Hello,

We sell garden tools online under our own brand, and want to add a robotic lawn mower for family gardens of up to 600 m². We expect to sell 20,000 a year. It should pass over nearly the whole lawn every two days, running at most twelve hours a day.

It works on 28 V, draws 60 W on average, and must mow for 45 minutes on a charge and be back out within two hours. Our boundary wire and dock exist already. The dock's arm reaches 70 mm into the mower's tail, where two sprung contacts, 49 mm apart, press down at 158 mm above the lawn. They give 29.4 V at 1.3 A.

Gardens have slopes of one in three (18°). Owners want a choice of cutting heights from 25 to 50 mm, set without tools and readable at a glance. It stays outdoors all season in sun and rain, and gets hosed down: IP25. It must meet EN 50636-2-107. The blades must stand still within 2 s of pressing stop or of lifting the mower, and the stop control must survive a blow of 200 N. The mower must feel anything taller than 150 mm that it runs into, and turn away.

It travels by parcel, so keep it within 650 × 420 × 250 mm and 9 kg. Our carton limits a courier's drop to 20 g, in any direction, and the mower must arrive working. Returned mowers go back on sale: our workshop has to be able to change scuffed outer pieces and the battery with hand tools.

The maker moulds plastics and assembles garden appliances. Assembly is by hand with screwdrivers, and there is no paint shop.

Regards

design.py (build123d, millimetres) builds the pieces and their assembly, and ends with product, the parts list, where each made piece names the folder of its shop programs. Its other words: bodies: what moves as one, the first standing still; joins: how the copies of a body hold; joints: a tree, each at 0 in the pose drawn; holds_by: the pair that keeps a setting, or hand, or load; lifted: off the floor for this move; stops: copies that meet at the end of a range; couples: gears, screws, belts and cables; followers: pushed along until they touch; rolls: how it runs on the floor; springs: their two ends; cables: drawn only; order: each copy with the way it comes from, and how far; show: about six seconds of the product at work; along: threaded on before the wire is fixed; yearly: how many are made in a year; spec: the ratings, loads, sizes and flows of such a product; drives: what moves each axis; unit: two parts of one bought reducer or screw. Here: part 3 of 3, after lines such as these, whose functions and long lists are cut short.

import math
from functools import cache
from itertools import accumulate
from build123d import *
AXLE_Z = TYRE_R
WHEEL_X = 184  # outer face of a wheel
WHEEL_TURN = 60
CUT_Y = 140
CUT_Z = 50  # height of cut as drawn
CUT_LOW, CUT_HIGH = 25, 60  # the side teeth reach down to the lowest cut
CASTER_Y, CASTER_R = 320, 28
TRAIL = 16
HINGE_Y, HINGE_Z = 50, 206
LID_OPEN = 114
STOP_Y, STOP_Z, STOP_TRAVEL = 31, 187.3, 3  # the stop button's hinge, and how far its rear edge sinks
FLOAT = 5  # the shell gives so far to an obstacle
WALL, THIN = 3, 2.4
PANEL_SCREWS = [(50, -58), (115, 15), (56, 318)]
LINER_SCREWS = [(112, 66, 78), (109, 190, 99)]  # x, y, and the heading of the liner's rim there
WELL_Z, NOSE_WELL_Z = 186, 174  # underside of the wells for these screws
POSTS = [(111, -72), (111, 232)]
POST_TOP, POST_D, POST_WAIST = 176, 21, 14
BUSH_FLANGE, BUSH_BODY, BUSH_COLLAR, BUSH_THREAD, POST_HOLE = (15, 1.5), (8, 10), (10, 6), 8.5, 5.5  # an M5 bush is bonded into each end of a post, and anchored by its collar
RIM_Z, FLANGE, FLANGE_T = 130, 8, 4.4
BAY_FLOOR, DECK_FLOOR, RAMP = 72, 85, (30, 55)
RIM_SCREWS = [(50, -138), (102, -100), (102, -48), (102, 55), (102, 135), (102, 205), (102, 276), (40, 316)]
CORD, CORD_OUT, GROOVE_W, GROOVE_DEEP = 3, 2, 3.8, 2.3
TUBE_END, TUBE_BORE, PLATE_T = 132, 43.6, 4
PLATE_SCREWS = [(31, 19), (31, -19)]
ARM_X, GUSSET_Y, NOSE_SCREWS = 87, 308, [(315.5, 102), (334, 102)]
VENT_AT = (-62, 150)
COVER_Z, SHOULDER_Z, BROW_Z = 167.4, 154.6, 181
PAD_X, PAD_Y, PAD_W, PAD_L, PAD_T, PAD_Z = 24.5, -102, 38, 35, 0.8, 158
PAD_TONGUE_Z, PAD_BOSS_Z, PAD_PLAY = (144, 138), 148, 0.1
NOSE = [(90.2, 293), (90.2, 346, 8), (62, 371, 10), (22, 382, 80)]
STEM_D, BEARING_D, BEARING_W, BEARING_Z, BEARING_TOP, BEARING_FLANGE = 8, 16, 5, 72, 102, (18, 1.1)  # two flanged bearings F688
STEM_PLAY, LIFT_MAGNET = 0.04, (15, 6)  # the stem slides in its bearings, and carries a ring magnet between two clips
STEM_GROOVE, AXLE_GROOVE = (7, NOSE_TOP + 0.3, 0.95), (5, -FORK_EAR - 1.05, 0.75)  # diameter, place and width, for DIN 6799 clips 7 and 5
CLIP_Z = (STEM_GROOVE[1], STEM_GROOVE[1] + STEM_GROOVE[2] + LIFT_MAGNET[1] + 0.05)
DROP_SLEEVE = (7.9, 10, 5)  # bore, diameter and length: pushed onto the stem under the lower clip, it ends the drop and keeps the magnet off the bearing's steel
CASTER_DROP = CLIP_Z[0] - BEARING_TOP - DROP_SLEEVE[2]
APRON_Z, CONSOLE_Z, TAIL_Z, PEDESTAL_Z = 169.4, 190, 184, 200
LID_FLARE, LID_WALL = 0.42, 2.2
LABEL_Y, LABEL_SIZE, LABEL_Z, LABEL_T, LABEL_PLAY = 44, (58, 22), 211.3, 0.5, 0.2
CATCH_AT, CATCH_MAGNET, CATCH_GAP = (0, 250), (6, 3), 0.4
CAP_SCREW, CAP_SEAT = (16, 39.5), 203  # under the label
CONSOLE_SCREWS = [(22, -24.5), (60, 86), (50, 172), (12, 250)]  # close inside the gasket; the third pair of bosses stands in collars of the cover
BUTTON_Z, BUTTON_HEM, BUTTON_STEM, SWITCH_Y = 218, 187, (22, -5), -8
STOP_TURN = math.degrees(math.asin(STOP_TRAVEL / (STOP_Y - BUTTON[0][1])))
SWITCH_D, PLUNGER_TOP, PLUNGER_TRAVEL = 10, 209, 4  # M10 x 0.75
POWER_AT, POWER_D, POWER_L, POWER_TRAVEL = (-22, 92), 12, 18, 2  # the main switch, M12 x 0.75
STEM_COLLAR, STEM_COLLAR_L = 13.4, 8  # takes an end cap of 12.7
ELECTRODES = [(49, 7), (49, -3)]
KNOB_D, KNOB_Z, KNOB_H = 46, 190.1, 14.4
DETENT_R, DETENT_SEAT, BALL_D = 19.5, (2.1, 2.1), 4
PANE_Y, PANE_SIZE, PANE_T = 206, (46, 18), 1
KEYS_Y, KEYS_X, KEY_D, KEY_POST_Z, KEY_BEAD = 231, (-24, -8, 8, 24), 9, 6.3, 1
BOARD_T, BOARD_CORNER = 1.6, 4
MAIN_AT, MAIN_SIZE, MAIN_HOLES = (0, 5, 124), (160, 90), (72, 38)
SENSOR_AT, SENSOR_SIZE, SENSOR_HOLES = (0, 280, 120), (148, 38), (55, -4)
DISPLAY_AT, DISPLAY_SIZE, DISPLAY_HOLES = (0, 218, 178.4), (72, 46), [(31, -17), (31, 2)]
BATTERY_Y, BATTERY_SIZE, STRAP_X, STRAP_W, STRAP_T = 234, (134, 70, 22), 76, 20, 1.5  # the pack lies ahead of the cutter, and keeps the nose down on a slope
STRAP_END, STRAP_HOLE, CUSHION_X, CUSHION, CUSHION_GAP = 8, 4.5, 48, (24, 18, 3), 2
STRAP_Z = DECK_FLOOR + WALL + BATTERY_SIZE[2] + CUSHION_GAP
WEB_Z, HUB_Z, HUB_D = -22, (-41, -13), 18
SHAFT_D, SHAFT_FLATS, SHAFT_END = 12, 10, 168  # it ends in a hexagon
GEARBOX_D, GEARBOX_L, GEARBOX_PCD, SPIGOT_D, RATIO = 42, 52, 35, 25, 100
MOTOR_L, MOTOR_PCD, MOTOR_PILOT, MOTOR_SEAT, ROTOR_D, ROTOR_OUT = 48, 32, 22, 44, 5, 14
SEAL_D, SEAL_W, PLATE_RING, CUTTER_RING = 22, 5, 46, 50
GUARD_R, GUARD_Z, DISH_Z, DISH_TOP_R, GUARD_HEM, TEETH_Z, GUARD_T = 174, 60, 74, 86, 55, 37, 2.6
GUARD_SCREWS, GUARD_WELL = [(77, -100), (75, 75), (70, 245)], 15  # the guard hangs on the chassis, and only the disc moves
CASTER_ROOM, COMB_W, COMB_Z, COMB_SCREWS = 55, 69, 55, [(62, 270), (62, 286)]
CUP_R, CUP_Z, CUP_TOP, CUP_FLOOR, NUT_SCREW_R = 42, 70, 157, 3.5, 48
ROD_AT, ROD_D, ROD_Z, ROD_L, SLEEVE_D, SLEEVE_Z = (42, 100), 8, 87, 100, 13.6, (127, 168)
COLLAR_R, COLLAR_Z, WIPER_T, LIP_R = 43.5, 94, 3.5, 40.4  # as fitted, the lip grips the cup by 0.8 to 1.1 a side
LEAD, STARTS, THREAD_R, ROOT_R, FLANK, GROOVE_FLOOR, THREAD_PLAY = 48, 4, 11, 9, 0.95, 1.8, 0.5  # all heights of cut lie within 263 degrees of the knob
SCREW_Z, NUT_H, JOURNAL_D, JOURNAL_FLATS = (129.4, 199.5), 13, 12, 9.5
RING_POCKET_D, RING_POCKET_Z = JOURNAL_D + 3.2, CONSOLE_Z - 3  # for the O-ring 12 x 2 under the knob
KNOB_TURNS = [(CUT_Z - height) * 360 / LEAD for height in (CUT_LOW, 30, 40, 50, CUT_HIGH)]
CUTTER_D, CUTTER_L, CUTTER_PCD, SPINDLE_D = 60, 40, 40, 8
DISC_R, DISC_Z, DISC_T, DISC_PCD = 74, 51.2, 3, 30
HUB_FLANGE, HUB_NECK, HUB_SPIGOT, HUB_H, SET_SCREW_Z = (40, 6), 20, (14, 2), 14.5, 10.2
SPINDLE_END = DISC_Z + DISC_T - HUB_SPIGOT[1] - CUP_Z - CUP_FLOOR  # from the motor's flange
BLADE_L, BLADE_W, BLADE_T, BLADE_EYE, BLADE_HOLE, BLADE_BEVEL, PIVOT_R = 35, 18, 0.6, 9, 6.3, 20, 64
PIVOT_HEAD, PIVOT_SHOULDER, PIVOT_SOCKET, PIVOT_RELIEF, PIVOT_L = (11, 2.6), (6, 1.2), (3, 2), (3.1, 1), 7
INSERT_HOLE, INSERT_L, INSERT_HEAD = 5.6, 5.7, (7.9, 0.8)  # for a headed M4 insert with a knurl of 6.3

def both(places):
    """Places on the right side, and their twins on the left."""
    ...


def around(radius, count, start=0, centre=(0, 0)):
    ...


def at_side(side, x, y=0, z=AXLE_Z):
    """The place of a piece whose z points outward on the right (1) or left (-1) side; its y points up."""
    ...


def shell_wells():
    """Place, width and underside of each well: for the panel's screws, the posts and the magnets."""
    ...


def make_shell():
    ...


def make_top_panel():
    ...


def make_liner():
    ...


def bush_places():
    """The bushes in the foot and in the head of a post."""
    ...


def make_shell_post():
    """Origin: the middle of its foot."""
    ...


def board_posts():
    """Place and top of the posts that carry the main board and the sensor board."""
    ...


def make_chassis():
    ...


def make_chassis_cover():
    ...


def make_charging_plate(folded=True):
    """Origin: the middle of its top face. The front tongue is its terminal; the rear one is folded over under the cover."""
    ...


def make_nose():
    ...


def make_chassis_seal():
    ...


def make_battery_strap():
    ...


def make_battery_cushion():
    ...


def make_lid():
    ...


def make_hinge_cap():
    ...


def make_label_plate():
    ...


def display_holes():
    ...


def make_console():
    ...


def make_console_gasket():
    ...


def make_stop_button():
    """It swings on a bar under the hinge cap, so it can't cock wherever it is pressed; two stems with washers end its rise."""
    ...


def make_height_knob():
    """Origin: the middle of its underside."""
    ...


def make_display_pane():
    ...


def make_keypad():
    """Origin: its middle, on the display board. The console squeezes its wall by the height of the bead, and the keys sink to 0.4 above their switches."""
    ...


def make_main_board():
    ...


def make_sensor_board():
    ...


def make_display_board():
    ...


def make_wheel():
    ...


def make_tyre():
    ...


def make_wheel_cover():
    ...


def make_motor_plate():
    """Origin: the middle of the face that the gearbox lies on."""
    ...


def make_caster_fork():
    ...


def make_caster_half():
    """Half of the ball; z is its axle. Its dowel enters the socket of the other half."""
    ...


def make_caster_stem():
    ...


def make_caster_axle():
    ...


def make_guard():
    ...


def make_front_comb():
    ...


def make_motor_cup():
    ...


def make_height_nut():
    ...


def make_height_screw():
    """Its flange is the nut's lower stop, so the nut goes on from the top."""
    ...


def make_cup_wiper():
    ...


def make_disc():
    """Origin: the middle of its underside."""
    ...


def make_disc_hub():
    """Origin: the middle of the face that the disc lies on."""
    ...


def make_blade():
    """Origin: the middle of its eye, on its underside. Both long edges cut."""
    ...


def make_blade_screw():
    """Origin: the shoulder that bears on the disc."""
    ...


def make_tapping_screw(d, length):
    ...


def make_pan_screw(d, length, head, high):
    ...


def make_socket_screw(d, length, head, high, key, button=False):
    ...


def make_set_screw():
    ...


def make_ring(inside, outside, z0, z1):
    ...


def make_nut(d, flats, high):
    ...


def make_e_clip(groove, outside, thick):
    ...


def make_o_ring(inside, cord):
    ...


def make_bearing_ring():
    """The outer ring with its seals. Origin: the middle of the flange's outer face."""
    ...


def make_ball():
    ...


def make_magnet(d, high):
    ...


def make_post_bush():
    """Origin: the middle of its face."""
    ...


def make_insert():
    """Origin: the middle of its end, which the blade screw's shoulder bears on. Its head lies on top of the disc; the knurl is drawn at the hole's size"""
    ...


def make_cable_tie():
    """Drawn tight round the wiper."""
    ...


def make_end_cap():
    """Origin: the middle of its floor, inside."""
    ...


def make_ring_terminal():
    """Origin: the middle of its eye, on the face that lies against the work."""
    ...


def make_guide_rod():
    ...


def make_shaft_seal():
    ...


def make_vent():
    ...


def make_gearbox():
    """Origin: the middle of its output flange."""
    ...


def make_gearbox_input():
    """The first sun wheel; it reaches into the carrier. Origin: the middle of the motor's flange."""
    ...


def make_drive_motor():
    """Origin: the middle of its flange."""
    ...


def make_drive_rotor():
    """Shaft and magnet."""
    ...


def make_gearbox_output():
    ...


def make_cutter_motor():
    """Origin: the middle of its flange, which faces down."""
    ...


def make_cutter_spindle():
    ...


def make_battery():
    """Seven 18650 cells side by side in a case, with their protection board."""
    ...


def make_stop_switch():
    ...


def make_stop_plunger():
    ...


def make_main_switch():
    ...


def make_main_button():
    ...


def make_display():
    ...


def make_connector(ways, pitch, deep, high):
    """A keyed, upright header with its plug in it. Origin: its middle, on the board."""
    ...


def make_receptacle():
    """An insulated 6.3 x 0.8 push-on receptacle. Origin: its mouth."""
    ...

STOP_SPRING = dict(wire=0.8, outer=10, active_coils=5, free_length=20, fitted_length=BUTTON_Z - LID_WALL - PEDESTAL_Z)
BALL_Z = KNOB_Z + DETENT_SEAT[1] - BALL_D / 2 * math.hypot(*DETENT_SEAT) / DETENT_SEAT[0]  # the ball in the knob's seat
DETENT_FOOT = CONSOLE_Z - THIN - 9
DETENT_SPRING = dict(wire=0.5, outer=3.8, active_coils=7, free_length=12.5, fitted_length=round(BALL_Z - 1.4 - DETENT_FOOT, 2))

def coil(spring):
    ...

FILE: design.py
def make_stop_spring():
    return coil(STOP_SPRING)


def make_detent_spring():
    return coil(DETENT_SPRING)


# Sockets: ways, pitch, depth and height of JST's VH and XH series, and their places on the boards
VH, XH = (3.96, 8.5, 16), (2.5, 5.8, 10)
CHARGE_X = 20
SOCKETS = {
    "Power socket": ((3, *VH), [("main", -26, -37)]),
    "Charge socket": ((4, *VH), [("main", CHARGE_X, -37)]),
    "Main switch socket": ((2, *VH), [("main", -28, -16)]),
    "Cutter socket": ((8, *VH), [("main", -20, 37)]),
    "Motor socket": ((8, *XH), [("main", 51, -38), ("main", -49, -38)]),
    "Sensor socket": ((7, *XH), [("main", 53, 38), ("sensor", 16, -12)]),
    "Signal socket": ((6, *XH), [("main", 28, 38), ("display", 0, 1)]),
    "Switch socket": ((2, *XH), [("main", -8, -38)]),
    "Rain socket": ((3, *XH), [("main", 4, -38)]),
}
BOARD_AT = {"main": MAIN_AT, "sensor": SENSOR_AT, "display": DISPLAY_AT}


def socket_place(board, x, y):
    """The display board's socket hangs under it."""
    at = BOARD_AT[board]
    return Location((at[0] + x, at[1] + y, at[2]), (0, 180, 0)) if board == "display" else Location((at[0] + x, at[1] + y, at[2] + BOARD_T))


def plug(name, k):
    """Where the lead leaves that plug."""
    size, places = SOCKETS[name]
    return list((socket_place(*places[k - 1]) * Pos(0, 0, size[3])).position)


def up(at, z):
    """A screw whose head lies on z, shank downward."""
    return Pos(at[0], at[1], z)


def down(at, z):
    return Pos(at[0], at[1], z) * Rot(180, 0, 0)


SIDES = (1, -1)
CUTTER = Pos(0, CUT_Y, 0)
CASTER = Pos(0, CASTER_Y, 0)
BEARINGS = [up((0, CASTER_Y), BEARING_Z), down((0, CASTER_Y), BEARING_TOP)]
BALL_AT = at_side(1, 0, CASTER_Y - TRAIL, CASTER_R)
PLATES = [at_side(side, TUBE_END) for side in SIDES]
MOTORS = [at_side(side, TUBE_END - GEARBOX_L) for side in SIDES]
WHEELS = [at_side(side, WHEEL_X) * Rot(0, 0, WHEEL_TURN) for side in SIDES]
PIVOTS = [CUTTER * Rot(0, 0, 120 * k) * Pos(PIVOT_R, 0, 0) for k in range(3)]
HUB_AT = CUTTER * Pos(0, 0, DISC_Z + DISC_T)
TONGUES = [(x, PAD_Y + (PAD_L - PAD_T) / 2, PAD_TONGUE_Z[1] + 8) for x in (PAD_X, -PAD_X)]
NOSE_SIDE = NOSE[0][0] + 0.2
WELLS = shell_wells()

POST_FEET = [Pos(*p, RIM_Z + WALL) for p in both(POSTS)]

if __name__ == "__main__":
    st39, st39_long, st29, st29_long = make_tapping_screw(3.9, 13), make_tapping_screw(3.9, 16), make_tapping_screw(2.9, 9.5), make_tapping_screw(2.9, 13)
    m4_cap, m4_button = make_socket_screw(4, 10, 7, 4, 3), make_socket_screw(4, 8, 7.6, 2.2, 2.5, True)
    nose_screw, wheel_screw = make_socket_screw(4, 14, 7.6, 2.2, 2.5, True), make_socket_screw(5, 12, 9.5, 2.75, 3, True)
    wheel, tyre, wheel_cover, motor_plate = make_wheel(), make_tyre(), make_wheel_cover(), make_motor_plate()
    gearbox, gearbox_output, gearbox_input, drive_motor, drive_rotor = make_gearbox(), make_gearbox_output(), make_gearbox_input(), make_drive_motor(), make_drive_rotor()
    shaft_seal, plate_ring, plate_screw, tie_screw = make_shaft_seal(), make_o_ring(PLATE_RING, 1.5), make_tapping_screw(3.9, 32), make_socket_screw(3, 50, 5.5, 3, 2.5)
    post, pad, rod, blade, blade_screw, caster_half = make_shell_post(), make_charging_plate(), make_guide_rod(), make_blade(), make_blade_screw(), make_caster_half()
    outer_ring, inner_ring = make_bearing_ring(), make_ring(STEM_D, 10.6, 0, BEARING_W)
    insert, magnet, catch_magnet, receptacle, stop_spring = make_insert(), make_magnet(10, 5), make_magnet(*CATCH_MAGNET), make_receptacle(), make_stop_spring()
    wheel_washer, stop_washer, lock_nut, small_nut = make_ring(5.3, 10, 0, 1), make_ring(3.2, 9, 0, 0.8), make_nut(4, 7, 5), make_nut(3, 5.5, 4)
    electrode, electrode_seal, terminal, screw_seal = make_pan_screw(3, 10, 5.6, 2.4), make_ring(3.05, 6.4, 0, 1.2), make_ring_terminal(), make_ring(4.1, 7, 0, 1)
    cushion, end_cap, stem_clip = make_battery_cushion(), make_end_cap(), make_e_clip(7, 14, 0.9)
    post_bush, post_screw = make_post_bush(), make_socket_screw(5, 10, 9.5, 2.75, 3, True)
    sockets = {name: make_connector(*size) for name, (size, _) in SOCKETS.items()}
    assembly = Compound(children=[
        Location() * make_chassis(),  # Chassis-1
        Location() * make_chassis_cover(),  # Chassis cover-1
        Pos(0, 0, RIM_Z - GROOVE_DEEP + CORD / 2) * make_chassis_seal(),  # Chassis seal-1
        *[up(p, RIM_Z + WALL) * st39 for p in both(RIM_SCREWS)],  # Rim screw
        Pos(*VENT_AT, DECK_FLOOR) * make_vent(),  # Vent-1
        *[Pos(x, PAD_Y, PAD_Z) * pad for x in (PAD_X, -PAD_X)],  # Charging plate
        *[Pos(p) * receptacle for p in TONGUES],  # Receptacle
        *[foot * post for foot in POST_FEET],  # Shell post
        *[foot * place * post_bush for place in bush_places() for foot in POST_FEET],  # Post bush
        *[down(p, RIM_Z) * post_screw for p in both(POSTS)],  # Post screw
        *[up(p, POST_TOP + THIN) * post_screw for p in both(POSTS)],  # Post screw
        Location() * make_shell(),  # Shell-1
        Location() * make_top_panel(),  # Top panel-1
        Location() * make_liner(),  # Liner-1
        *[down(at, z) * st39 for at, _, z in WELLS[: 2 * len(PANEL_SCREWS)]],  # Panel screw
        *[down(p, WELL_Z - THIN) * st39_long for p in both(LINER_SCREWS)],  # Liner screw
        *[Pos(*at, z + THIN) * magnet for at, _, z in WELLS[-2:]],  # Magnet
        *[place * motor_plate for place in PLATES],  # Motor plate
        *[place * gearbox for place in PLATES],  # Gearbox
        *[place * Rot(0, 0, WHEEL_TURN) * gearbox_output for place in PLATES],  # Gearbox output
        *[place * gearbox_input for place in MOTORS],  # Gearbox input
        *[place * drive_motor for place in MOTORS],  # Drive motor
        *[place * drive_rotor for place in MOTORS],  # Drive rotor
        *[place * down(p, -MOTOR_SEAT) * tie_screw for place in MOTORS for p in around(MOTOR_PCD / 2, 4, 45)],  # Motor screw
        *[place * Pos(0, 0, PLATE_T + 0.5) * shaft_seal for place in PLATES],  # Shaft seal
        *[place * Pos(0, 0, 0.55) * plate_ring for place in PLATES],  # Plate ring
        *[place * up(p, PLATE_T) * screw_seal for place in PLATES for p in around(GEARBOX_PCD / 2, 4)],  # Screw seal
        *[place * up(p, PLATE_T + 1) * m4_cap for place in PLATES for p in around(GEARBOX_PCD / 2, 4)],  # Gearbox screw
        *[place * up(p, PLATE_T) * plate_screw for place in PLATES for p in both(PLATE_SCREWS)],  # Plate screw
        *[place * wheel for place in WHEELS],  # Wheel
        *[place * tyre for place in WHEELS],  # Tyre
        *[place * wheel_cover for place in WHEELS],  # Wheel cover
        *[place * Pos(0, 0, HUB_Z[1]) * wheel_washer for place in WHEELS],  # Wheel washer
        *[place * Pos(0, 0, HUB_Z[1] + 1) * wheel_screw for place in WHEELS],  # Wheel screw
        Location() * make_nose(),  # Nose-1
        *[at_side(side, NOSE_SIDE, *at) * nose_screw for side in SIDES for at in NOSE_SCREWS],  # Nose screw
        *[at_side(side, ARM_X - 8.3, *at) * lock_nut for side in SIDES for at in NOSE_SCREWS],  # Nose nut
        *[place * outer_ring for place in BEARINGS],  # Bearing outer ring
        *[place * inner_ring for place in BEARINGS],  # Bearing inner ring
        CASTER * make_ring(STEM_D + 0.2, 10, BEARING_Z + BEARING_W, BEARING_TOP - BEARING_W),  # Bearing spacer-1
        CASTER * make_caster_fork(),  # Caster fork-1
        CASTER * make_caster_stem(),  # Caster stem-1
        CASTER * make_ring(*DROP_SLEEVE[:2], CLIP_Z[0] - DROP_SLEEVE[2], CLIP_Z[0]),  # Drop sleeve-1
        *[CASTER * Pos(0, 0, z + 0.02) * stem_clip for z in CLIP_Z],  # Stem clip
        CASTER * Pos(0, 0, CLIP_Z[0] + STEM_GROOVE[2]) * make_ring(STEM_D, LIFT_MAGNET[0], 0, LIFT_MAGNET[1]),  # Lift magnet-1
        *[BALL_AT * Rot(0, turn, 0) * caster_half for turn in (0, 180)],  # Caster half
        BALL_AT * make_caster_axle(),  # Caster axle-1
        BALL_AT * Pos(0, 0, AXLE_GROOVE[1] + 0.03) * make_e_clip(5, 11, 0.7),  # Axle clip-1
        *[Pos(*p, ROD_Z) * rod for p in both([ROD_AT])],  # Guide rod
        CUTTER * make_cup_wiper(),  # Cup wiper-1
        CUTTER * Pos(0, 0, COLLAR_Z - 4.3) * make_cable_tie(),  # Wiper tie-1
        CUTTER * make_motor_cup(),  # Motor cup-1
        CUTTER * make_height_nut(),  # Height nut-1
        *[CUTTER * up(p, CUP_TOP + WALL) * st39 for p in around(NUT_SCREW_R, 3, 90)],  # Nut screw
        CUTTER * make_height_screw(),  # Height screw-1
        CUTTER * Pos(0, 0, RING_POCKET_Z + 1.1) * make_o_ring(JOURNAL_D, 2),  # Knob ring-1
        CUTTER * Pos(0, 0, KNOB_Z) * make_height_knob(),  # Height knob-1
        CUTTER * Pos(0, 0, SCREW_Z[1] + 2) * st39,  # Knob screw-1
        CUTTER * Pos(0, -DETENT_R, BALL_Z) * make_ball(),  # Detent ball-1
        CUTTER * Pos(0, -DETENT_R, DETENT_FOOT) * make_detent_spring(),  # Detent spring-1
        CUTTER * Pos(0, 0, CUP_Z + CUP_FLOOR - 0.55) * make_o_ring(CUTTER_RING, 1.5),  # Cutter ring-1
        CUTTER * Pos(0, 0, CUP_Z + CUP_FLOOR) * make_cutter_motor(),  # Cutter motor-1
        CUTTER * Pos(0, 0, CUP_Z + CUP_FLOOR) * make_cutter_spindle(),  # Cutter spindle-1
        *[CUTTER * down(p, CUP_Z) * m4_cap for p in around(CUTTER_PCD / 2, 4, 45)],  # Cutter screw
        CUTTER * make_guard(),  # Guard-1
        *[down(p, BAY_FLOOR - GUARD_T) * st39 for p in both(GUARD_SCREWS)],  # Guard screw
        CUTTER * make_front_comb(),  # Front comb-1
        *[down(p, COMB_Z - GUARD_T) * st29_long for p in both(COMB_SCREWS)],  # Comb screw
        HUB_AT * make_disc_hub(),  # Disc hub-1
        HUB_AT * at_side(1, SPINDLE_D / 2 + 5.5, 0, SET_SCREW_Z) * make_set_screw(),  # Set screw-1
        HUB_AT * down((0, 0), -HUB_SPIGOT[1]) * make_ring(4.3, 12, 0, 1),  # Hub washer-1
        HUB_AT * down((0, 0), -HUB_SPIGOT[1] - 1) * m4_button,  # Hub screw-1
        CUTTER * Pos(0, 0, DISC_Z) * make_disc(),  # Disc-1
        *[CUTTER * down(p, DISC_Z) * m4_button for p in around(DISC_PCD / 2, 3, 60)],  # Disc screw
        *[place * Pos(0, 0, DISC_Z) * insert for place in PIVOTS],  # Insert
        *[place * Pos(0, 0, CUT_Z) * blade for place in PIVOTS],  # Blade
        *[place * down((0, 0), DISC_Z) * blade_screw for place in PIVOTS],  # Blade screw
        Pos(0, BATTERY_Y, DECK_FLOOR + WALL) * make_battery(),  # Battery-1
        Pos(0, BATTERY_Y, STRAP_Z) * make_battery_strap(),  # Battery strap-1
        *[down(p, STRAP_Z) * cushion for p in both([(CUSHION_X, BATTERY_Y)])],  # Battery cushion
        *[up(p, STRAP_Z + STRAP_T) * st39 for p in both([(STRAP_X, BATTERY_Y)])],  # Strap screw
        Pos(MAIN_AT) * make_main_board(),  # Main board-1
        Pos(SENSOR_AT) * make_sensor_board(),  # Sensor board-1
        *[up(at, top + BOARD_T) * st29 for at, top in board_posts()],  # Board screw
        *[socket_place(*p) * sockets["Power socket"] for p in SOCKETS["Power socket"][1]],  # Power socket
        *[socket_place(*p) * sockets["Charge socket"] for p in SOCKETS["Charge socket"][1]],  # Charge socket
        *[socket_place(*p) * sockets["Main switch socket"] for p in SOCKETS["Main switch socket"][1]],  # Main switch socket
        *[socket_place(*p) * sockets["Cutter socket"] for p in SOCKETS["Cutter socket"][1]],  # Cutter socket
        *[socket_place(*p) * sockets["Sensor socket"] for p in SOCKETS["Sensor socket"][1]],  # Sensor socket
        *[socket_place(*p) * sockets["Motor socket"] for p in SOCKETS["Motor socket"][1]],  # Motor socket
        *[socket_place(*p) * sockets["Signal socket"] for p in SOCKETS["Signal socket"][1]],  # Signal socket
        *[socket_place(*p) * sockets["Switch socket"] for p in SOCKETS["Switch socket"][1]],  # Switch socket
        *[socket_place(*p) * sockets["Rain socket"] for p in SOCKETS["Rain socket"][1]],  # Rain socket
        Location() * make_console(),  # Console-1
        Pos(0, 0, COVER_Z) * make_console_gasket(),  # Console gasket-1
        *[down(p, COVER_Z - WALL) * st39 for p in both(CONSOLE_SCREWS)],  # Console screw
        Pos(DISPLAY_AT) * make_display_board(),  # Display board-1
        Pos(0, PANE_Y, DISPLAY_AT[2] + BOARD_T) * make_display(),  # Display-1
        Pos(0, KEYS_Y, DISPLAY_AT[2] + BOARD_T) * make_keypad(),  # Keypad-1
        *[down(p, DISPLAY_AT[2]) * st29 for p in display_holes()],  # Display screw
        Pos(0, PANE_Y, CONSOLE_Z - PANE_T) * make_display_pane(),  # Display pane-1
        *[up(p, TAIL_Z) * electrode_seal for p in ELECTRODES],  # Electrode seal
        *[up(p, TAIL_Z + 1.2) * electrode for p in ELECTRODES],  # Rain electrode
        *[up(p, TAIL_Z - THIN) * terminal for p in ELECTRODES],  # Ring terminal
        *[down(p, TAIL_Z - THIN - 0.5) * small_nut for p in ELECTRODES],  # Electrode nut
        up(POWER_AT, CONSOLE_Z) * make_main_switch(),  # Main switch-1
        up(POWER_AT, CONSOLE_Z) * make_main_button(),  # Main button-1
        up(POWER_AT, CONSOLE_Z - 0.55) * make_o_ring(POWER_D, 1.5),  # Main switch ring-1
        down(POWER_AT, CONSOLE_Z - THIN) * make_nut(POWER_D, 18, 6),  # Main switch nut-1
        *[up(CATCH_AT, z) * catch_magnet for z in (CONSOLE_Z - CATCH_MAGNET[1], CONSOLE_Z + CATCH_GAP)],  # Catch magnet
        Location() * make_lid(),  # Lid-1
        Location() * make_hinge_cap(),  # Hinge cap-1
        *[up(p, CAP_SEAT + 2) * st29 for p in both([CAP_SCREW])],  # Cap screw
        Pos(0, LABEL_Y, LABEL_Z) * make_label_plate(),  # Label plate-1
        Location() * make_stop_button(),  # Stop button-1
        *[Pos(*p, PEDESTAL_Z) * stop_spring for p in both([BUTTON_STEM])],  # Stop spring
        *[down(p, PEDESTAL_Z - THIN) * stop_washer for p in both([BUTTON_STEM])],  # Stop washer
        *[down(p, PEDESTAL_Z - THIN - 0.8) * st29 for p in both([BUTTON_STEM])],  # Stop screw
        *[up(p, PEDESTAL_Z - THIN - STEM_COLLAR_L) * end_cap for p in both([BUTTON_STEM])],  # Stem cap
        Pos(0, SWITCH_Y, PEDESTAL_Z) * make_stop_switch(),  # Stop switch-1
        Pos(0, SWITCH_Y, PEDESTAL_Z - 0.55) * make_o_ring(SWITCH_D, 1.5),  # Switch ring-1
        down((0, SWITCH_Y), PEDESTAL_Z - THIN) * make_nut(SWITCH_D, 16, 5),  # Switch nut-1
        Pos(0, SWITCH_Y, PEDESTAL_Z) * make_stop_plunger(),  # Stop plunger-1
    ])


GREY, ORANGE, BLACK, DARK = "#9c9c9e plastic", "#ff5a14 plastic", "#1c1c1d plastic", "#424244 plastic"
DRIVE_MOTOR = "brushless motor 42 mm, 24 V 15 W, 4100 rpm, with Hall sensors"
GEARBOX = "planetary gearbox 42 mm, three stages, 100:1, with a stainless hexagon shaft"
CUTTER_MOTOR = "brushless motor 60 mm, 24 V 40 W, 2900 rpm, with Hall sensors, shaft seal and a tapped stainless shaft"
STOP_SWITCH = "sealed plunger switch, M10 x 0.75, normally closed, opens after 0.8 of 4 mm, 30 V 2 A"
MAIN_SWITCH = "sealed latching push switch, M12 x 0.75, 30 V 6 A"
LOCKED = " with locking patch"
UP, DOWN, RIGHT, LEFT, AHEAD, BACK = [0, 0, 1], [0, 0, -1], [1, 0, 0], [-1, 0, 0], [0, 1, 0], [0, -1, 0]


def made(name, material, finish, **more):
    return {name: {"folder": name.lower().replace(" ", "_"), "material": material, "finish": finish, **more}}


def copies(name, count, first=1):
    return [f"{name}-{k}" for k in range(first, first + count)]


def tapped(d, pitch, places, z0, z1):
    return [{"male": False, "d": d, "pitch": pitch, "from": [*p, z0], "to": [*p, z1]} for p in places]


def put(names, way=UP, travel=30, **more):
    return {"put": [names] if isinstance(names, str) else names, "from": way, "travel": travel, **more}


def first(name):
    return {"put": [name]}


def group(name, *steps):
    return {"group": name, "steps": list(steps)}


def lead(d, *points, finish="black rubber"):
    """A cable through points, on the frame unless a point names its body."""
    return {"d": d, "finish": finish, "through": [list(p) if isinstance(p[0], str) else ["frame", list(p)] for p in points]}


def drive_steps(k, out):
    inward, name = [-v for v in out], f"drive {k}"
    return [
        group(name, first(f"Motor plate-{k}"), put([f"Gearbox-{k}", f"Gearbox output-{k}", f"Gearbox input-{k}"], inward, 50), put(copies("Screw seal", 4, 4 * k - 3), out), put(copies("Gearbox screw", 4, 4 * k - 3), out),
              put([f"Drive motor-{k}", f"Drive rotor-{k}"], inward), put(copies("Motor screw", 4, 4 * k - 3), inward, 60), put(f"Shaft seal-{k}", out, 40), put(f"Plate ring-{k}", inward, 110)),
        put(f"@{name}", out, 115), put(copies("Plate screw", 4, 4 * k - 3), out, 40),
    ]


def wheel_steps(k, out):
    return [group(f"wheel {k}", first(f"Wheel-{k}"), put(f"Tyre-{k}", out, 45)), put(f"@wheel {k}", out, 40), put(f"Wheel washer-{k}", out), put(f"Wheel screw-{k}", out), put(f"Wheel cover-{k}", out, 35)]


def post_steps(k):
    return [group(f"post {k}", first(f"Post bush-{k}"), put(f"Shell post-{k}"), put(f"Post bush-{k + 4}")), put(f"@post {k}", DOWN, 125)]


def wheel_body(k):
    return [f"{name}-{k}" for name in ("Gearbox output", "Wheel", "Tyre", "Wheel cover", "Wheel washer", "Wheel screw")]


def pole(name, k, offset):
    """Where one wire leaves that plug."""
    x, y, z = plug(name, k)
    return x + offset, y, z


MAIN_SOCKETS = [f"{name}-{k}" for name, (_, places) in SOCKETS.items() for k, place in enumerate(places, 1) if place[0] == "main"]
MOTOR_BACK = TUBE_END - GEARBOX_L - MOTOR_L
RIBBON = [plug("Signal socket", 2), (3, 220, 160), (24, 226, 152), (60, 200, 146), (70, 140, 144), (62, 80, 152), (40, 56, 154), (29, 44, 147), plug("Signal socket", 1)]
SWITCH_LOOP = [(-22, 88, 164), (-21, 74, 159), (-20, 46, 160), (-32, 34, 158), (-45, 44, 159), (-47, 62, 159), (-57, 73, 158), (-68, 62, 157), (-68, 4, 157), (-58, -14, 158), (-42, -16, 159), (-31, -12, 156)]
CUTTER_TOP = CUP_Z + CUP_FLOOR + CUTTER_L

product = {
    "name": "Robotic lawn mower, 600 m2",
    "yearly": 20000,
    "pieces": {
        **made("Shell", "ASA", GREY), **made("Top panel", "ASA", ORANGE), **made("Liner", "ASA", "#333335 plastic"), **made("Shell post", "rubber EPDM", "black rubber"),
        **made("Chassis", "PP-GF30", BLACK), **made("Chassis cover", "ASA", GREY), **made("Nose", "PP-GF30", BLACK), **made("Battery strap", "galvanised steel DX51D", "zinc steel"),
        **made("Charging plate", "brass C260", "nickel", set=True), **made("Console", "ASA", BLACK), **made("Console gasket", "foam", "black foam"), **made("Battery cushion", "foam", "black foam"),
        **made("Lid", "PC", DARK), **made("Hinge cap", "ASA", DARK), **made("Label plate", "PC", DARK), **made("Stop button", "ASA", "#ee1c2a plastic"),
        **made("Height knob", "ASA", ORANGE), **made("Display pane", "PC", "clear"), **made("Keypad", "silicone", ORANGE),
        **made("Main board", "FR4", "green"), **made("Sensor board", "FR4", "green"), **made("Display board", "FR4", "green"),
        **made("Wheel", "ASA", ORANGE), **made("Tyre", "rubber NR", "black rubber"), **made("Wheel cover", "ASA", "#aaaaac plastic"), **made("Motor plate", "PA6-GF30", BLACK),
        **made("Caster fork", "PA6-GF30", BLACK), **made("Caster half", "PA6", BLACK), **made("Caster stem", "stainless steel 304", "stainless steel"), **made("Caster axle", "stainless steel 304", "stainless steel"),
        **made("Guard", "PP-GF30", "#929294 plastic"), **made("Front comb", "PP-GF30", BLACK), **made("Motor cup", "PA6-GF30", BLACK), **made("Cup wiper", "rubber NBR", "black rubber"),
        **made("Height nut", "PA6", BLACK), **made("Height screw", "acetal (POM)", "white plastic"), **made("Disc", "PA6-GF30", BLACK),
        **made("Disc hub", "aluminium 6061-T6", "aluminium"), **made("Blade", "stainless steel 420", "stainless steel"),
        **made("Blade screw", "stainless steel 304", "stainless steel", threads=[{"male": True, "d": 4, "pitch": 0.7, "from": [0, 0, -PIVOT_RELIEF[1]], "to": [0, 0, -PIVOT_L]}]),
        **made("Stop spring", "stainless steel 304", "stainless steel"), **made("Detent spring", "stainless steel 304", "stainless steel"),
        "Drive motor": {"bought": DRIVE_MOTOR, "material": "steel", "finish": "zinc steel", "grams": 240},
        "Drive rotor": {"bought": DRIVE_MOTOR, "material": "steel", "finish": "steel", "grams": 70},
        "Gearbox": {"bought": GEARBOX, "material": "steel", "finish": "blackened steel", "grams": 330,
                    "threads": tapped(4, 0.7, around(GEARBOX_PCD / 2, 4), 0, -8) + tapped(3, 0.5, around(MOTOR_PCD / 2, 4, 45), -GEARBOX_L, 8 - GEARBOX_L)},
        "Gearbox input": {"bought": GEARBOX, "material": "steel", "finish": "steel", "grams": 25},
        "Gearbox output": {"bought": GEARBOX, "material": "stainless steel", "finish": "stainless steel", "grams": 38, "threads": tapped(5, 0.8, [(0, 0)], SHAFT_END - TUBE_END, SHAFT_END - TUBE_END - 13)},
        "Cutter motor": {"bought": CUTTER_MOTOR, "material": "aluminium", "finish": "aluminium", "grams": 470, "threads": tapped(4, 0.7, around(CUTTER_PCD / 2, 4, 45), 0, 8)},
        "Cutter spindle": {"bought": CUTTER_MOTOR, "material": "stainless steel", "finish": "stainless steel", "grams": 20, "threads": tapped(4, 0.7, [(0, 0)], SPINDLE_END, SPINDLE_END + 10)},
        "Battery": {"bought": "lithium-ion battery pack 7S1P 18650, 28 V 2.5 Ah, with protection board, fuse and thermistor", "finish": "#2a5caa plastic", "material": "plastic", "grams": 430},
        "Stop switch": {"bought": STOP_SWITCH, "finish": BLACK, "material": "plastic", "grams": 3, "threads": [{"male": True, "d": SWITCH_D, "pitch": 0.75, "from": [0, 0, 0], "to": [0, 0, -15]}]},
        "Stop plunger": {"bought": STOP_SWITCH, "finish": "red plastic", "material": "plastic", "grams": 1},
        "Main switch": {"bought": MAIN_SWITCH, "finish": BLACK, "material": "plastic", "grams": 4, "threads": [{"male": True, "d": POWER_D, "pitch": 0.75, "from": [0, 0, 0], "to": [0, 0, -POWER_L]}]},
        "Main button": {"bought": MAIN_SWITCH, "finish": "green plastic", "material": "plastic", "grams": 1},
        "Display": {"bought": "liquid crystal display module 46 x 18, I2C, 3.3 V", "finish": "#7d8f7a plastic", "material": "glass", "grams": 8},
        "Chassis seal": {"bought": "silicone sealing cord 3 mm, joined to a ring", "finish": "white silicone", "material": "silicone", "grams": 10},
        "Shaft seal": {"bought": "radial shaft seal 12 x 22 x 5 NBR", "finish": "black rubber", "material": "rubber NBR", "grams": 3},
        "Vent": {"bought": "snap-in membrane vent 10 mm with its seal", "finish": BLACK, "material": "plastic", "grams": 1},
        "Receptacle": {"bought": "insulated push-on receptacle 6.3 x 0.8", "finish": "blue plastic", "material": "brass", "grams": 1},
        "Power socket": {"bought": "JST VH 3-way header with plug, 10 A", "finish": "white plastic", "material": "PA6", "grams": 2},
        "Charge socket": {"bought": "JST VH 4-way header with plug, 10 A", "finish": "white plastic", "material": "PA6", "grams": 2.5},
        "Main switch socket": {"bought": "JST VH 2-way header with plug, 10 A", "finish": "white plastic", "material": "PA6", "grams": 1.5},
        "Cutter socket": {"bought": "JST VH 8-way header with plug, 10 A", "finish": "white plastic", "material": "PA6", "grams": 5},
        "Sensor socket": {"bought": "JST XH 7-way header with plug, 3 A", "finish": "white plastic", "material": "PA6", "grams": 1},
        "Motor socket": {"bought": "JST XH 8-way header with plug, 3 A", "finish": "white plastic", "material": "PA6", "grams": 2},
        "Signal socket": {"bought": "JST XH 6-way header with plug, 3 A", "finish": "white plastic", "material": "PA6", "grams": 1},
        "Switch socket": {"bought": "JST XH 2-way header with plug, 3 A", "finish": "white plastic", "material": "PA6", "grams": 1},
        "Rain socket": {"bought": "JST XH 3-way header with plug, 3 A", "finish": "white plastic", "material": "PA6", "grams": 1},
        **{f"Bearing {ring} ring": {"bought": "sealed stainless flanged ball bearing F688-2RS, 8 x 16 x 5", "finish": "stainless steel", "material": "stainless steel", "grams": grams} for ring, grams in (("outer", 2.8), ("inner", 1.2))},
        "Bearing spacer": {"bought": "spacer sleeve 8.2 x 10 x 20", "finish": "aluminium", "material": "aluminium", "grams": 1.4},
        "Drop sleeve": {"bought": "nylon spacer sleeve 7.9 x 10 x 5", "finish": BLACK, "material": "PA6", "grams": 0.2},
        "Lift magnet": {"bought": "ring magnet 15 x 8 x 6, NdFeB N40, magnetised along its axis, epoxy-coated", "finish": BLACK, "material": "steel", "grams": 5.7},
        "Post bush": {"bought": "blind flanged bush M5 x 10 with anchor collar, for bonding into rubber", "finish": "brass", "material": "brass", "grams": 5.9, "threads": tapped(5, 0.8, [(0, 0)], 0, BUSH_THREAD)},
        "Insert": {"bought": "headed heat-set insert M4 x 5.7, knurl 6.3, for a hole of 5.6", "finish": "brass", "material": "brass", "grams": 0.8, "threads": tapped(4, 0.7, [(0, 0)], 0, INSERT_L + INSERT_HEAD[1])},
        "Screw seal": {"bought": "bonded sealing washer M4, 4.1 x 7 x 1", "finish": "stainless steel", "material": "stainless steel", "grams": 0.2},
        "Electrode seal": {"bought": "bonded sealing washer M3, 3.05 x 6.4 x 1.2", "finish": "stainless steel", "material": "stainless steel", "grams": 0.2},
        "Ring terminal": {"bought": "crimp ring terminal M3", "finish": "tin", "material": "copper", "grams": 0.4},
        "Stem cap": {"bought": "round end cap 12.7 x 7, EPDM", "finish": "black rubber", "material": "rubber EPDM", "grams": 0.7},
        "Wiper tie": {"bought": "cable tie 3.6 x 370", "finish": BLACK, "material": "PA6", "grams": 1.7},
        "Hub washer": {"bought": "wide washer ISO 7093 M4", "finish": "stainless steel", "material": "stainless steel", "grams": 0.8},
        "Stop washer": {"bought": "wide washer ISO 7093 M3", "finish": "stainless steel", "material": "stainless steel", "grams": 0.3},
        **{name: {"bought": "TAPPING 3.9x13", "finish": "stainless steel"} for name in ("Rim screw", "Panel screw", "Nut screw", "Knob screw", "Guard screw", "Strap screw", "Console screw")},
        **{name: {"bought": "TAPPING 2.9x9.5", "finish": "stainless steel"} for name in ("Board screw", "Display screw", "Cap screw", "Stop screw")},
        **{name: {"bought": size, "finish": "stainless steel"} for name, size in {
            "Liner screw": "TAPPING 3.9x16", "Plate screw": "TAPPING 3.9x32", "Comb screw": "TAPPING 2.9x13",
            "Nose nut": "ISO10511 M4", "Wheel washer": "ISO7089 M5", "Rain electrode": "ISO7045 M3x10", "Electrode nut": "ISO10511 M3", "Switch nut": "ISO4035 M10x0.75", "Main switch nut": "ISO4035 M12x0.75",
            "Stem clip": "DIN6799 7", "Axle clip": "DIN6799 5", "Guide rod": "ISO2338 8x100", "Detent ball": "BALL 4"}.items()},
        **{name: {"bought": size + LOCKED, "finish": "stainless steel"} for name, size in {
            "Gearbox screw": "ISO4762 M4x10", "Motor screw": "ISO4762 M3x50", "Cutter screw": "ISO4762 M4x10", "Disc screw": "ISO7380 M4x8", "Hub screw": "ISO7380 M4x8", "Wheel screw": "ISO7380 M5x12", "Post screw": "ISO7380 M5x10", "Set screw": "ISO4026 M4x6"}.items()},
        "Nose screw": {"bought": "ISO7380 M4x14", "finish": "blackened steel", "material": "stainless steel"},
        **{name: {"bought": size} for name, size in {
            "Magnet": "MAGNET 10x5", "Catch magnet": "MAGNET 6x3",
            "Plate ring": "ORING 46x1.5", "Cutter ring": "ORING 50x1.5", "Knob ring": "ORING 12x2", "Switch ring": "ORING 10x1.5", "Main switch ring": "ORING 12x1.5"}.items()},
    },
    "bodies": {
        "frame": ["Chassis-1"],
        "right wheel": wheel_body(1),
        "left wheel": wheel_body(2),
        **{f"{side} rotor": [f"Drive rotor-{k}", f"Gearbox input-{k}"] for k, side in ((1, "right"), (2, "left"))},
        "shell": ["Shell-1", "Top panel-1", "Liner-1", *copies("Panel screw", 6), *copies("Liner screw", 4), *copies("Magnet", 2), *copies("Post bush", 4, 5), *copies("Post screw", 4, 5)],
        "deck": ["Motor cup-1", "Height nut-1", *copies("Nut screw", 3), "Cutter ring-1", "Cutter motor-1", *copies("Cutter screw", 4)],
        "knob": ["Height screw-1", "Height knob-1", "Knob screw-1"],
        "detent": ["Detent ball-1"],
        "disc": ["Cutter spindle-1", "Disc hub-1", "Set screw-1", "Hub washer-1", "Hub screw-1", "Disc-1", *copies("Disc screw", 3), *copies("Insert", 3), *copies("Blade screw", 3)],
        **{f"blade {k}": [f"Blade-{k}"] for k in (1, 2, 3)},
        "swivel": ["Bearing spacer-1", *copies("Bearing inner ring", 2)],
        "caster": ["Caster fork-1", "Caster stem-1", "Drop sleeve-1", *copies("Stem clip", 2), "Lift magnet-1", "Caster axle-1", "Axle clip-1"],
        "caster ball": copies("Caster half", 2),
        "lid": ["Lid-1", "Catch magnet-2"],
        "stop button": ["Stop button-1", *copies("Stop washer", 2), *copies("Stop screw", 2)],
        "plunger": ["Stop plunger-1"],
        "main button": ["Main button-1"],
    },
    "joins": [
        *[[f"Tyre-{k}", f"Wheel-{k}", "press"] for k in (1, 2)], *[[f"Wheel cover-{k}", f"Wheel-{k}", "snap"] for k in (1, 2)], *[[f"Shaft seal-{k}", f"Motor plate-{k}", "press"] for k in (1, 2)],
        *[[f"Gearbox input-{k}", f"Drive rotor-{k}", "press"] for k in (1, 2)],  # the sun wheel is drawn without its interference
        ["Cup wiper-1", "Chassis-1", "press"], ["Wiper tie-1", "Cup wiper-1", "clamp"], ["Vent-1", "Chassis-1", "snap"],
        # Polyurethane sealant fills the recess and the slots under each charging plate; it isn't drawn
        *[[f"Charging plate-{k}", "Chassis cover-1", how] for k in (1, 2) for how in ("stake", "glue")], *[[f"Receptacle-{k}", f"Charging plate-{k}", "press"] for k in (1, 2)],
        *[[name, "Console-1", "press"] for name in copies("Stem cap", 2)], *[[name, "Battery strap-1", "glue"] for name in copies("Battery cushion", 2)],
        *[[f"Shell post-{k}", f"Post bush-{k}", "overmould"] for k in (1, 2, 3, 4)],  # the upper bushes are bonded likewise, and move with the shell
        *[[name, "Shell-1", "glue"] for name in copies("Magnet", 2)],
        *[[name, "Chassis-1", "press"] for name in copies("Guide rod", 2)], ["Console gasket-1", "Chassis cover-1", "glue"],  # the gasket's foam is self-adhesive
        *[[name, "Nose-1", "press"] for name in copies("Bearing outer ring", 2)], ["Caster stem-1", "Caster fork-1", "press"],  # the stem's knurl is drawn smooth
        ["Caster half-1", "Caster half-2", "weld"],  # ultrasonic; the shear lip that melts isn't drawn
        *[[name, "Caster stem-1", "snap"] for name in copies("Stem clip", 2)], ["Axle clip-1", "Caster axle-1", "snap"], ["Drop sleeve-1", "Caster stem-1", "press"],
        *[[name, "Disc-1", "press"] for name in copies("Insert", 3)],  # knurled, and pressed in hot
        *[[f"Blade screw-{k}", f"Insert-{k}", "glue"] for k in (1, 2, 3)], *[[f"Wheel screw-{k}", f"Gearbox output-{k}", "glue"] for k in (1, 2)],  # thread lock
        ["Display pane-1", "Console-1", "glue"], ["Label plate-1", "Hinge cap-1", "glue"], ["Catch magnet-1", "Console-1", "glue"], ["Catch magnet-2", "Lid-1", "glue"],
        *[[name, "Main board-1", "solder"] for name in MAIN_SOCKETS], ["Sensor socket-2", "Sensor board-1", "solder"], ["Signal socket-2", "Display board-1", "solder"], ["Display-1", "Display board-1", "solder"],  # pins aren't drawn
    ],

    "joints": [
        *[{"name": f"{side} wheel", "type": "hinge", "on": "frame", "moves": f"{side} wheel", "at": [way * TUBE_END, 0, AXLE_Z], "axis": LEFT} for side, way in (("right", 1), ("left", -1))],
        *[{"name": f"{side} rotor", "type": "hinge", "on": "frame", "moves": f"{side} rotor", "at": [way * (TUBE_END - GEARBOX_L), 0, AXLE_Z], "axis": LEFT} for side, way in (("right", 1), ("left", -1))],
        {"name": "caster swivel", "type": "hinge", "on": "frame", "moves": "swivel", "at": [0, CASTER_Y, BEARING_Z], "axis": UP},
        # The mower's weight keeps the caster up; off the ground it drops, and its magnet leaves the lift sensor
        {"name": "caster drop", "type": "slide", "on": "swivel", "moves": "caster", "at": [0, CASTER_Y, BEARING_Z], "axis": DOWN, "range": [0, CASTER_DROP], "holds_by": "load", "lifted": True},
        {"name": "caster roll", "type": "hinge", "on": "caster", "moves": "caster ball", "at": [0, CASTER_Y - TRAIL, CASTER_R], "axis": LEFT},
        {"name": "height knob", "type": "hinge", "on": "frame", "moves": "knob", "at": [0, CUT_Y, CONSOLE_Z], "axis": UP, "range": [KNOB_TURNS[-1], KNOB_TURNS[0]], "holds_by": ["Detent ball-1", "Height knob-1"]},
        {"name": "cut height", "type": "slide", "on": "frame", "moves": "deck", "at": [*ROD_AT, SLEEVE_Z[1]], "axis": UP, "range": [CUT_LOW - CUT_Z, CUT_HIGH - CUT_Z]},
        {"name": "detent", "type": "slide", "on": "frame", "moves": "detent", "at": [0, CUT_Y - DETENT_R, BALL_Z], "axis": UP, "range": [-1.5, 0]},
        {"name": "disc", "type": "hinge", "on": "deck", "moves": "disc", "at": [0, CUT_Y, CUP_Z], "axis": UP},
        *[{"name": f"blade {k}", "type": "hinge", "on": "disc", "moves": f"blade {k}", "at": [place.position.X, place.position.Y, CUT_Z], "axis": UP} for k, place in enumerate(PIVOTS, 1)],
        # On its rubber posts the shell gives so far in every level direction; only the run ahead and back is listed
        {"name": "shell float", "type": "slide", "on": "frame", "moves": "shell", "at": [0, CUT_Y, POST_TOP], "axis": AHEAD, "range": [-FLOAT, FLOAT]},
        {"name": "lid", "type": "hinge", "on": "frame", "moves": "lid", "at": [0, HINGE_Y, HINGE_Z], "axis": RIGHT, "range": [0, LID_OPEN], "holds_by": "hand"},  # two magnets keep it shut
        {"name": "stop", "type": "hinge", "on": "frame", "moves": "stop button", "at": [0, STOP_Y, STOP_Z], "axis": RIGHT, "range": [0, STOP_TURN]},
        {"name": "plunger", "type": "slide", "on": "frame", "moves": "plunger", "at": [0, SWITCH_Y, PEDESTAL_Z], "axis": DOWN, "range": [0, PLUNGER_TRAVEL]},
        {"name": "main switch", "type": "slide", "on": "frame", "moves": "main button", "at": [*POWER_AT, CONSOLE_Z], "axis": DOWN, "range": [0, POWER_TRAVEL], "holds_by": ["Main switch-1", "Main button-1"]},
    ],
    "stops": [
        {"joint": "cut height", "at": CUT_LOW - CUT_Z, "between": ["Height nut-1", "Height screw-1"]}, {"joint": "cut height", "at": CUT_HIGH - CUT_Z, "between": ["Height nut-1", "Console-1"]},
        *[{"joint": "shell float", "at": way * FLOAT, "between": ["Shell-1", "Chassis cover-1"]} for way in (1, -1)],
        *[{"joint": "lid", "at": at, "between": ["Lid-1", "Console-1"]} for at in (0, LID_OPEN)],
        {"joint": "stop", "at": 0, "between": ["Stop washer-1", "Console-1"]}, {"joint": "stop", "at": STOP_TURN, "between": ["Stop button-1", "Console-1"]},
        {"joint": "caster drop", "at": 0, "between": ["Caster stem-1", "Bearing inner ring-1"]}, {"joint": "caster drop", "at": CASTER_DROP, "between": ["Drop sleeve-1", "Bearing inner ring-2"]},
    ],
    "couples": [
        {"follows": "cut height", "drive": "height knob", "ratio": -LEAD / 360, "starts": STARTS, "between": ["Height nut-1", "Height screw-1"]},
        *[{"follows": f"{side} rotor", "drive": f"{side} wheel", "ratio": RATIO, "between": [f"Gearbox input-{k}", f"Gearbox output-{k}"], "unit": True} for k, side in ((1, "right"), (2, "left"))],
    ],
    "followers": [{"joint": "detent", "between": ["Detent ball-1", "Height knob-1"], "toward": 1}, {"joint": "plunger", "between": ["Stop plunger-1", "Stop button-1"], "toward": -1}],
    "springs": [
        *[{"copy": f"Stop spring-{k}", "from": ["frame", [*p, PEDESTAL_Z]], "to": ["stop button", [*p, BUTTON_Z - LID_WALL]]} for k, p in enumerate(both([BUTTON_STEM]), 1)],
        {"copy": "Detent spring-1", "from": ["frame", [0, CUT_Y - DETENT_R, DETENT_FOOT]], "to": ["detent", [0, CUT_Y - DETENT_R, DETENT_FOOT + DETENT_SPRING["fitted_length"]]]},
        *[{"copy": f"Shell post-{k}", "from": ["frame", [*p, RIM_Z + WALL]], "to": ["shell", [*p, POST_TOP]]} for k, p in enumerate(both(POSTS), 1)],
    ],
    "rolls": {"along": AHEAD, "wheels": [["right wheel", "Tyre-1"], ["left wheel", "Tyre-2"], ["caster roll", "Caster half-1", "Caster half-2"]]},
    # 41 rpm on a tyre of 196 gives 0.42 m/s; climbing 20 degrees takes 1.7 N m at each wheel, and speeding up in a second 0.2 more.
    "drives": [
        *[{"joint": f"{side} wheel", "by": [f"Drive motor-{k}", f"Drive rotor-{k}"], "rated": 2.4, "peak": 4.5, "speed": 246, "brake": False} for k, side in ((1, "right"), (2, "left"))],
        {"joint": "disc", "by": ["Cutter motor-1", "Cutter spindle-1"], "rated": 0.13, "peak": 0.2, "speed": 17400, "brake": False},
    ],
    # Supply: the battery gives 25.2 V (29.4 V full), 3.7 A at rated load and 6.3 A for moments, through J1, a slow 5 A fuse and the main switch (J10) to the three motor bridges; a step-down converter
    #   makes 5 V, 0.5 A for the bridges' logic and the motors' Hall sensors, and a regulator 3.3 V, 0.15 A for processor, stop latch, tilt sensor, display and sensor board.
    # Charging: the plates give 29.4 V, 1.3 A through the outer pins of J2, a 2 A fuse, a transistor, a shunt and a diode to the battery's side of the main switch. The processor opens the transistor by the pack's
    #   temperature, voltage and current; with the main switch off, nothing but the pack is joined to the plates.
    # Right and left drive motor: 0.8 A, limited to 1.55 A; controllers U4 and U5 with six transistors and a shunt each; phases and Hall sensors in one 8-core cable each, to J3 and J4.
    # Cutter motor: 2 A, limited to 3.1 A; controller U6 likewise; one 8-core cable to J5, with a loop for the height of cut. The processor reads each current and can reset a fault.
    # Stop switch: normally closed, to J8. Opening it, or a caster that drops for 0.2 s, clears a latch that cuts all three motors from the supply and shorts their windings, whatever the processor does:
    #   the disc stands in 0.8 s, from 9 A through transistors of 35 A and a plug of 10 A. Only a key under the lid sets the latch again.
    # Boundary coils, two Hall sensors beside the shell's magnets (bump) and one behind the caster's (lift): sensor board, by J6 to analogue inputs. Display and keys: flat cable to J7. Rain electrodes: the outer pins of J9,
    #   through a capacitor and a resistor against static. A watch crystal at the processor keeps the time for the schedule.
    # Plugs with unlike pins differ in series or in their number of ways. Each lead of the cover has its own plug, and a loop that lets the cover be held 120 above the tub.
    "cables": [
        lead(4, (-62, BATTERY_Y - BATTERY_SIZE[1] / 2, 100), (-67, 191, 99), (-74, 182, 97), (-76, 170, 95), (-76, 158, 95), (-76, 135, 95), (-76, 108, 95), (-76, 92, 97), (-76, 74, 114), (-76, 56, 136), (-73, 32, 143),
             (-64, 0, 144), (-53, -18, 151), (-41, -25, 155), (-30, -30, 150), plug("Power socket", 1)),
        *[lead(2.2, (POWER_AT[0] + 2 * way, POWER_AT[1] - 2, CONSOLE_Z - POWER_L), *[(x + way, y, z + way) for x, y, z in SWITCH_LOOP], pole("Main switch socket", 1, 2 * way), finish="red rubber") for way in (1, -1)],
        *[lead(2.2, (x, y, z - 16), (x + way, y - 3, 118), (way * 35, -102, 110), (way * 52, -106, 110), (way * 62, -92, 112), (way * 52, -74, 116),
               *[(CHARGE_X + 6 * way, v, w) for v, w in ((-65, 124), (-54, 146), (-42, 156), (-33, 151))], pole("Charge socket", 1, 6 * way), finish=colour) for (x, y, z), way, colour in zip(TONGUES, SIDES, ("black rubber", "red rubber"))],
        *[lead(4.5, (way * MOTOR_BACK, 0, AXLE_Z), (way * 17, -8, 100), (way * 17, -28, 106), (way * 36, -48, 116), (way * 54, -56, 134), (way * 54, -48, 150), (way * 51, -35, 148), plug("Motor socket", k)) for k, way in ((1, 1), (2, -1))],
        lead(4.5, ("deck", [0, CUT_Y - 22, CUTTER_TOP]), ("deck", [0, CUT_Y - 23, 135]), ("deck", [0, CUT_Y - 29, 148]), ("deck", [0, CUT_Y - 41, 152.5]), ("deck", [0, CUT_Y - 54, 152]), (-5, 73, 138), (-18, 72, 112), (-38, 70, 102), (-54, 66, 116), (-50, 58, 140), (-36, 48, 152), (-23, 43, 151), plug("Cutter socket", 1)),
        lead(3.6, plug("Sensor socket", 2), (19, 262, 143), (36, 254, 140), (61, 238, 127), (73, 215, 114), (76, 192, 99), (76, 170, 95), (76, 140, 95), (76, 110, 95), (76, 92, 97), (70, 70, 122), (60, 56, 146), (54, 45, 146), plug("Sensor socket", 1), finish="white rubber"),
        *[lead(1.5, *[(x + side, y, z + side * (0 < k < len(RIBBON) - 1)) for k, (x, y, z) in enumerate(RIBBON)], finish="grey rubber") for side in (-1.5, 0, 1.5)],
        lead(3, (0, SWITCH_Y, PEDESTAL_Z - 15), (0, -8, 170), (0, -1, 158), (0, 20, 156), (2, 50, 156), (11, 61, 156), (20, 50, 155), (15, 10, 152), (4, -14, 152), (-6, -27, 149), plug("Switch socket", 1)),
        *[lead(1.4, (x - 10.5, y, TAIL_Z - 4), (x - 15, y, 176), *[(u, v, w - 2 * k) for u, v, w in ((35, y + 3, 161), (44, 24, 157), (54, 38, 157), (68, 32, 156), (69, -6, 156), (56, -20, 158), (30, -18, 159), (9, -25, 153))],
               pole("Rain socket", 1, (2 * k - 1) * XH[0]), finish="blue rubber") for k, (x, y) in enumerate(ELECTRODES)],
    ],
    "order": [
        first("Chassis-1"), put("Vent-1", DOWN), put("Cup wiper-1", UP, 45), put("Wiper tie-1", UP, 45), put(copies("Guide rod", 2), UP, 45),
        *drive_steps(1, RIGHT), *drive_steps(2, LEFT),
        put("Battery-1", UP, 60), group("strap", first("Battery strap-1"), put(copies("Battery cushion", 2), DOWN)), put("@strap", UP, 40), put(copies("Strap screw", 2)),
        group("cutter", first("Motor cup-1"), put("Cutter ring-1", UP, 110), put(["Cutter motor-1", "Cutter spindle-1"], UP, 110), put(copies("Cutter screw", 4), DOWN),
              group("height screw", first("Height screw-1"), put("Height nut-1", UP, 50, lead=LEAD, at=[0, CUT_Y, CUP_TOP])), put("@height screw", UP, 40), put(copies("Nut screw", 3))),
        put("@cutter", UP, 140),
        group("main board", first("Main board-1"), put(MAIN_SOCKETS)), put("@main board"),
        group("sensor board", first("Sensor board-1"), put("Sensor socket-2")), put("@sensor board"), put(copies("Board screw", 6)),
        group("nose", first("Nose-1"), put(["Bearing outer ring-1", "Bearing inner ring-1"], DOWN), put("Bearing spacer-1", UP, 45), put(["Bearing outer ring-2", "Bearing inner ring-2"]),
              group("caster", first("Caster fork-1"), put("Caster stem-1"), group("ball", first("Caster half-1"), put("Caster half-2", LEFT)), put("@ball", DOWN, 50), put("Caster axle-1", RIGHT, 80), put("Axle clip-1", BACK, 15)),
              put("@caster", DOWN, 65), put("Drop sleeve-1"), put("Stem clip-1", LEFT, 15), put("Lift magnet-1"), put("Stem clip-2", LEFT, 15)),
        put("@nose", AHEAD, 60), put(copies("Nose screw", 2), RIGHT), put(copies("Nose screw", 2, 3), LEFT), put(copies("Nose nut", 2), LEFT, 12), put(copies("Nose nut", 2, 3), RIGHT, 12),
        put("Chassis seal-1", UP, 80),
        group("top", first("Chassis cover-1"), put(copies("Charging plate", 2), UP, 40), put(copies("Receptacle", 2), DOWN), put("Console gasket-1"),
              group("console", first("Console-1"), put("Switch ring-1"), put(["Stop switch-1", "Stop plunger-1"]), put("Switch nut-1", DOWN), put(copies("Stop spring", 2)), put("Stop button-1", UP, 40), put(copies("Stop washer", 2), DOWN), put(copies("Stop screw", 2), DOWN),
                    put(copies("Stem cap", 2), DOWN), put("Main switch ring-1"), put(["Main switch-1", "Main button-1"]), put("Main switch nut-1", DOWN), put("Catch magnet-1"),
                    put(copies("Electrode seal", 2)), put(copies("Rain electrode", 2)), put(copies("Ring terminal", 2), DOWN), put(copies("Electrode nut", 2), DOWN), put("Display pane-1"), put("Keypad-1", DOWN),
                    group("display", first("Display board-1"), put("Display-1"), put("Signal socket-2", DOWN)), put("@display", DOWN), put(copies("Display screw", 4), DOWN)),
              put("@console"), put(copies("Console screw", 2 * len(CONSOLE_SCREWS)), DOWN)),
        put("@top", UP, 80), put(copies("Rim screw", 2 * len(RIM_SCREWS))),
        put("Knob ring-1"), put("Detent spring-1"), put("Detent ball-1"), put("Height knob-1"), put("Knob screw-1"),
        group("lid", first("Lid-1"), put("Catch magnet-2", DOWN)), put("@lid", UP, 40), put("Hinge cap-1", UP, 40), put(copies("Cap screw", 2)), put("Label plate-1"),
        *wheel_steps(1, RIGHT), *wheel_steps(2, LEFT),
        group("shell", first("Shell-1"), put(copies("Magnet", 2), UP, 70), *[step for k in (1, 2, 3, 4) for step in post_steps(k)], put(copies("Post screw", 4, 5), UP, 45),
              put("Top panel-1", UP, 40), put(copies("Panel screw", 6), DOWN), put("Liner-1", DOWN, 160), put(copies("Liner screw", 4), DOWN)),
        put("@shell", UP, 165), put(copies("Post screw", 4), DOWN, 35),
        put("Disc hub-1", DOWN), put("Hub washer-1", DOWN), put("Hub screw-1", DOWN), put("Set screw-1", RIGHT, 12),
        group("guard", first("Guard-1"), put("Front comb-1", DOWN), put(copies("Comb screw", 4), DOWN)), put("@guard", DOWN, 80), put(copies("Guard screw", 6), DOWN),
        group("disc", first("Disc-1"), put(copies("Insert", 3)), put(copies("Blade", 3), DOWN), put(copies("Blade screw", 3), DOWN)), put("@disc", DOWN), put(copies("Disc screw", 3), DOWN),
    ],
    "show": [
        {"move": {"lid": LID_OPEN}, "seconds": 0.7},
        {"move": {"height knob": KNOB_TURNS[1], "main switch": POWER_TRAVEL}, "seconds": 1},
        {"move": {"lid": 0}, "seconds": 0.6},
        {"move": {"roll": 400, "disc": 2160}, "seconds": 1.6, "steady": True},
        {"move": {"shell float": -FLOAT, "roll": 405, "disc": 2400}, "seconds": 0.2},
        {"move": {"shell float": 0, "roll": 200, "disc": 3600, "caster swivel": 180}, "seconds": 1.2},
        {"move": {"stop": STOP_TURN, "disc": 3960}, "seconds": 0.4},
        {"move": {"stop": 0}, "seconds": 0.3},
    ],
    "spec": {
        "size": [380, 580, 230], "grams": 8000, "volts": 28, "watts": 60, "run_hours": 0.75, "ip": 25,
        "loads": [{"joint": "height knob", "newton_metres": 2}, {"joint": "right wheel", "newton_metres": 4.5}, {"on": "Stop button-1", "newtons": 200, "way": DOWN, "at": [0, SWITCH_Y, BUTTON_Z]}],
    },
}
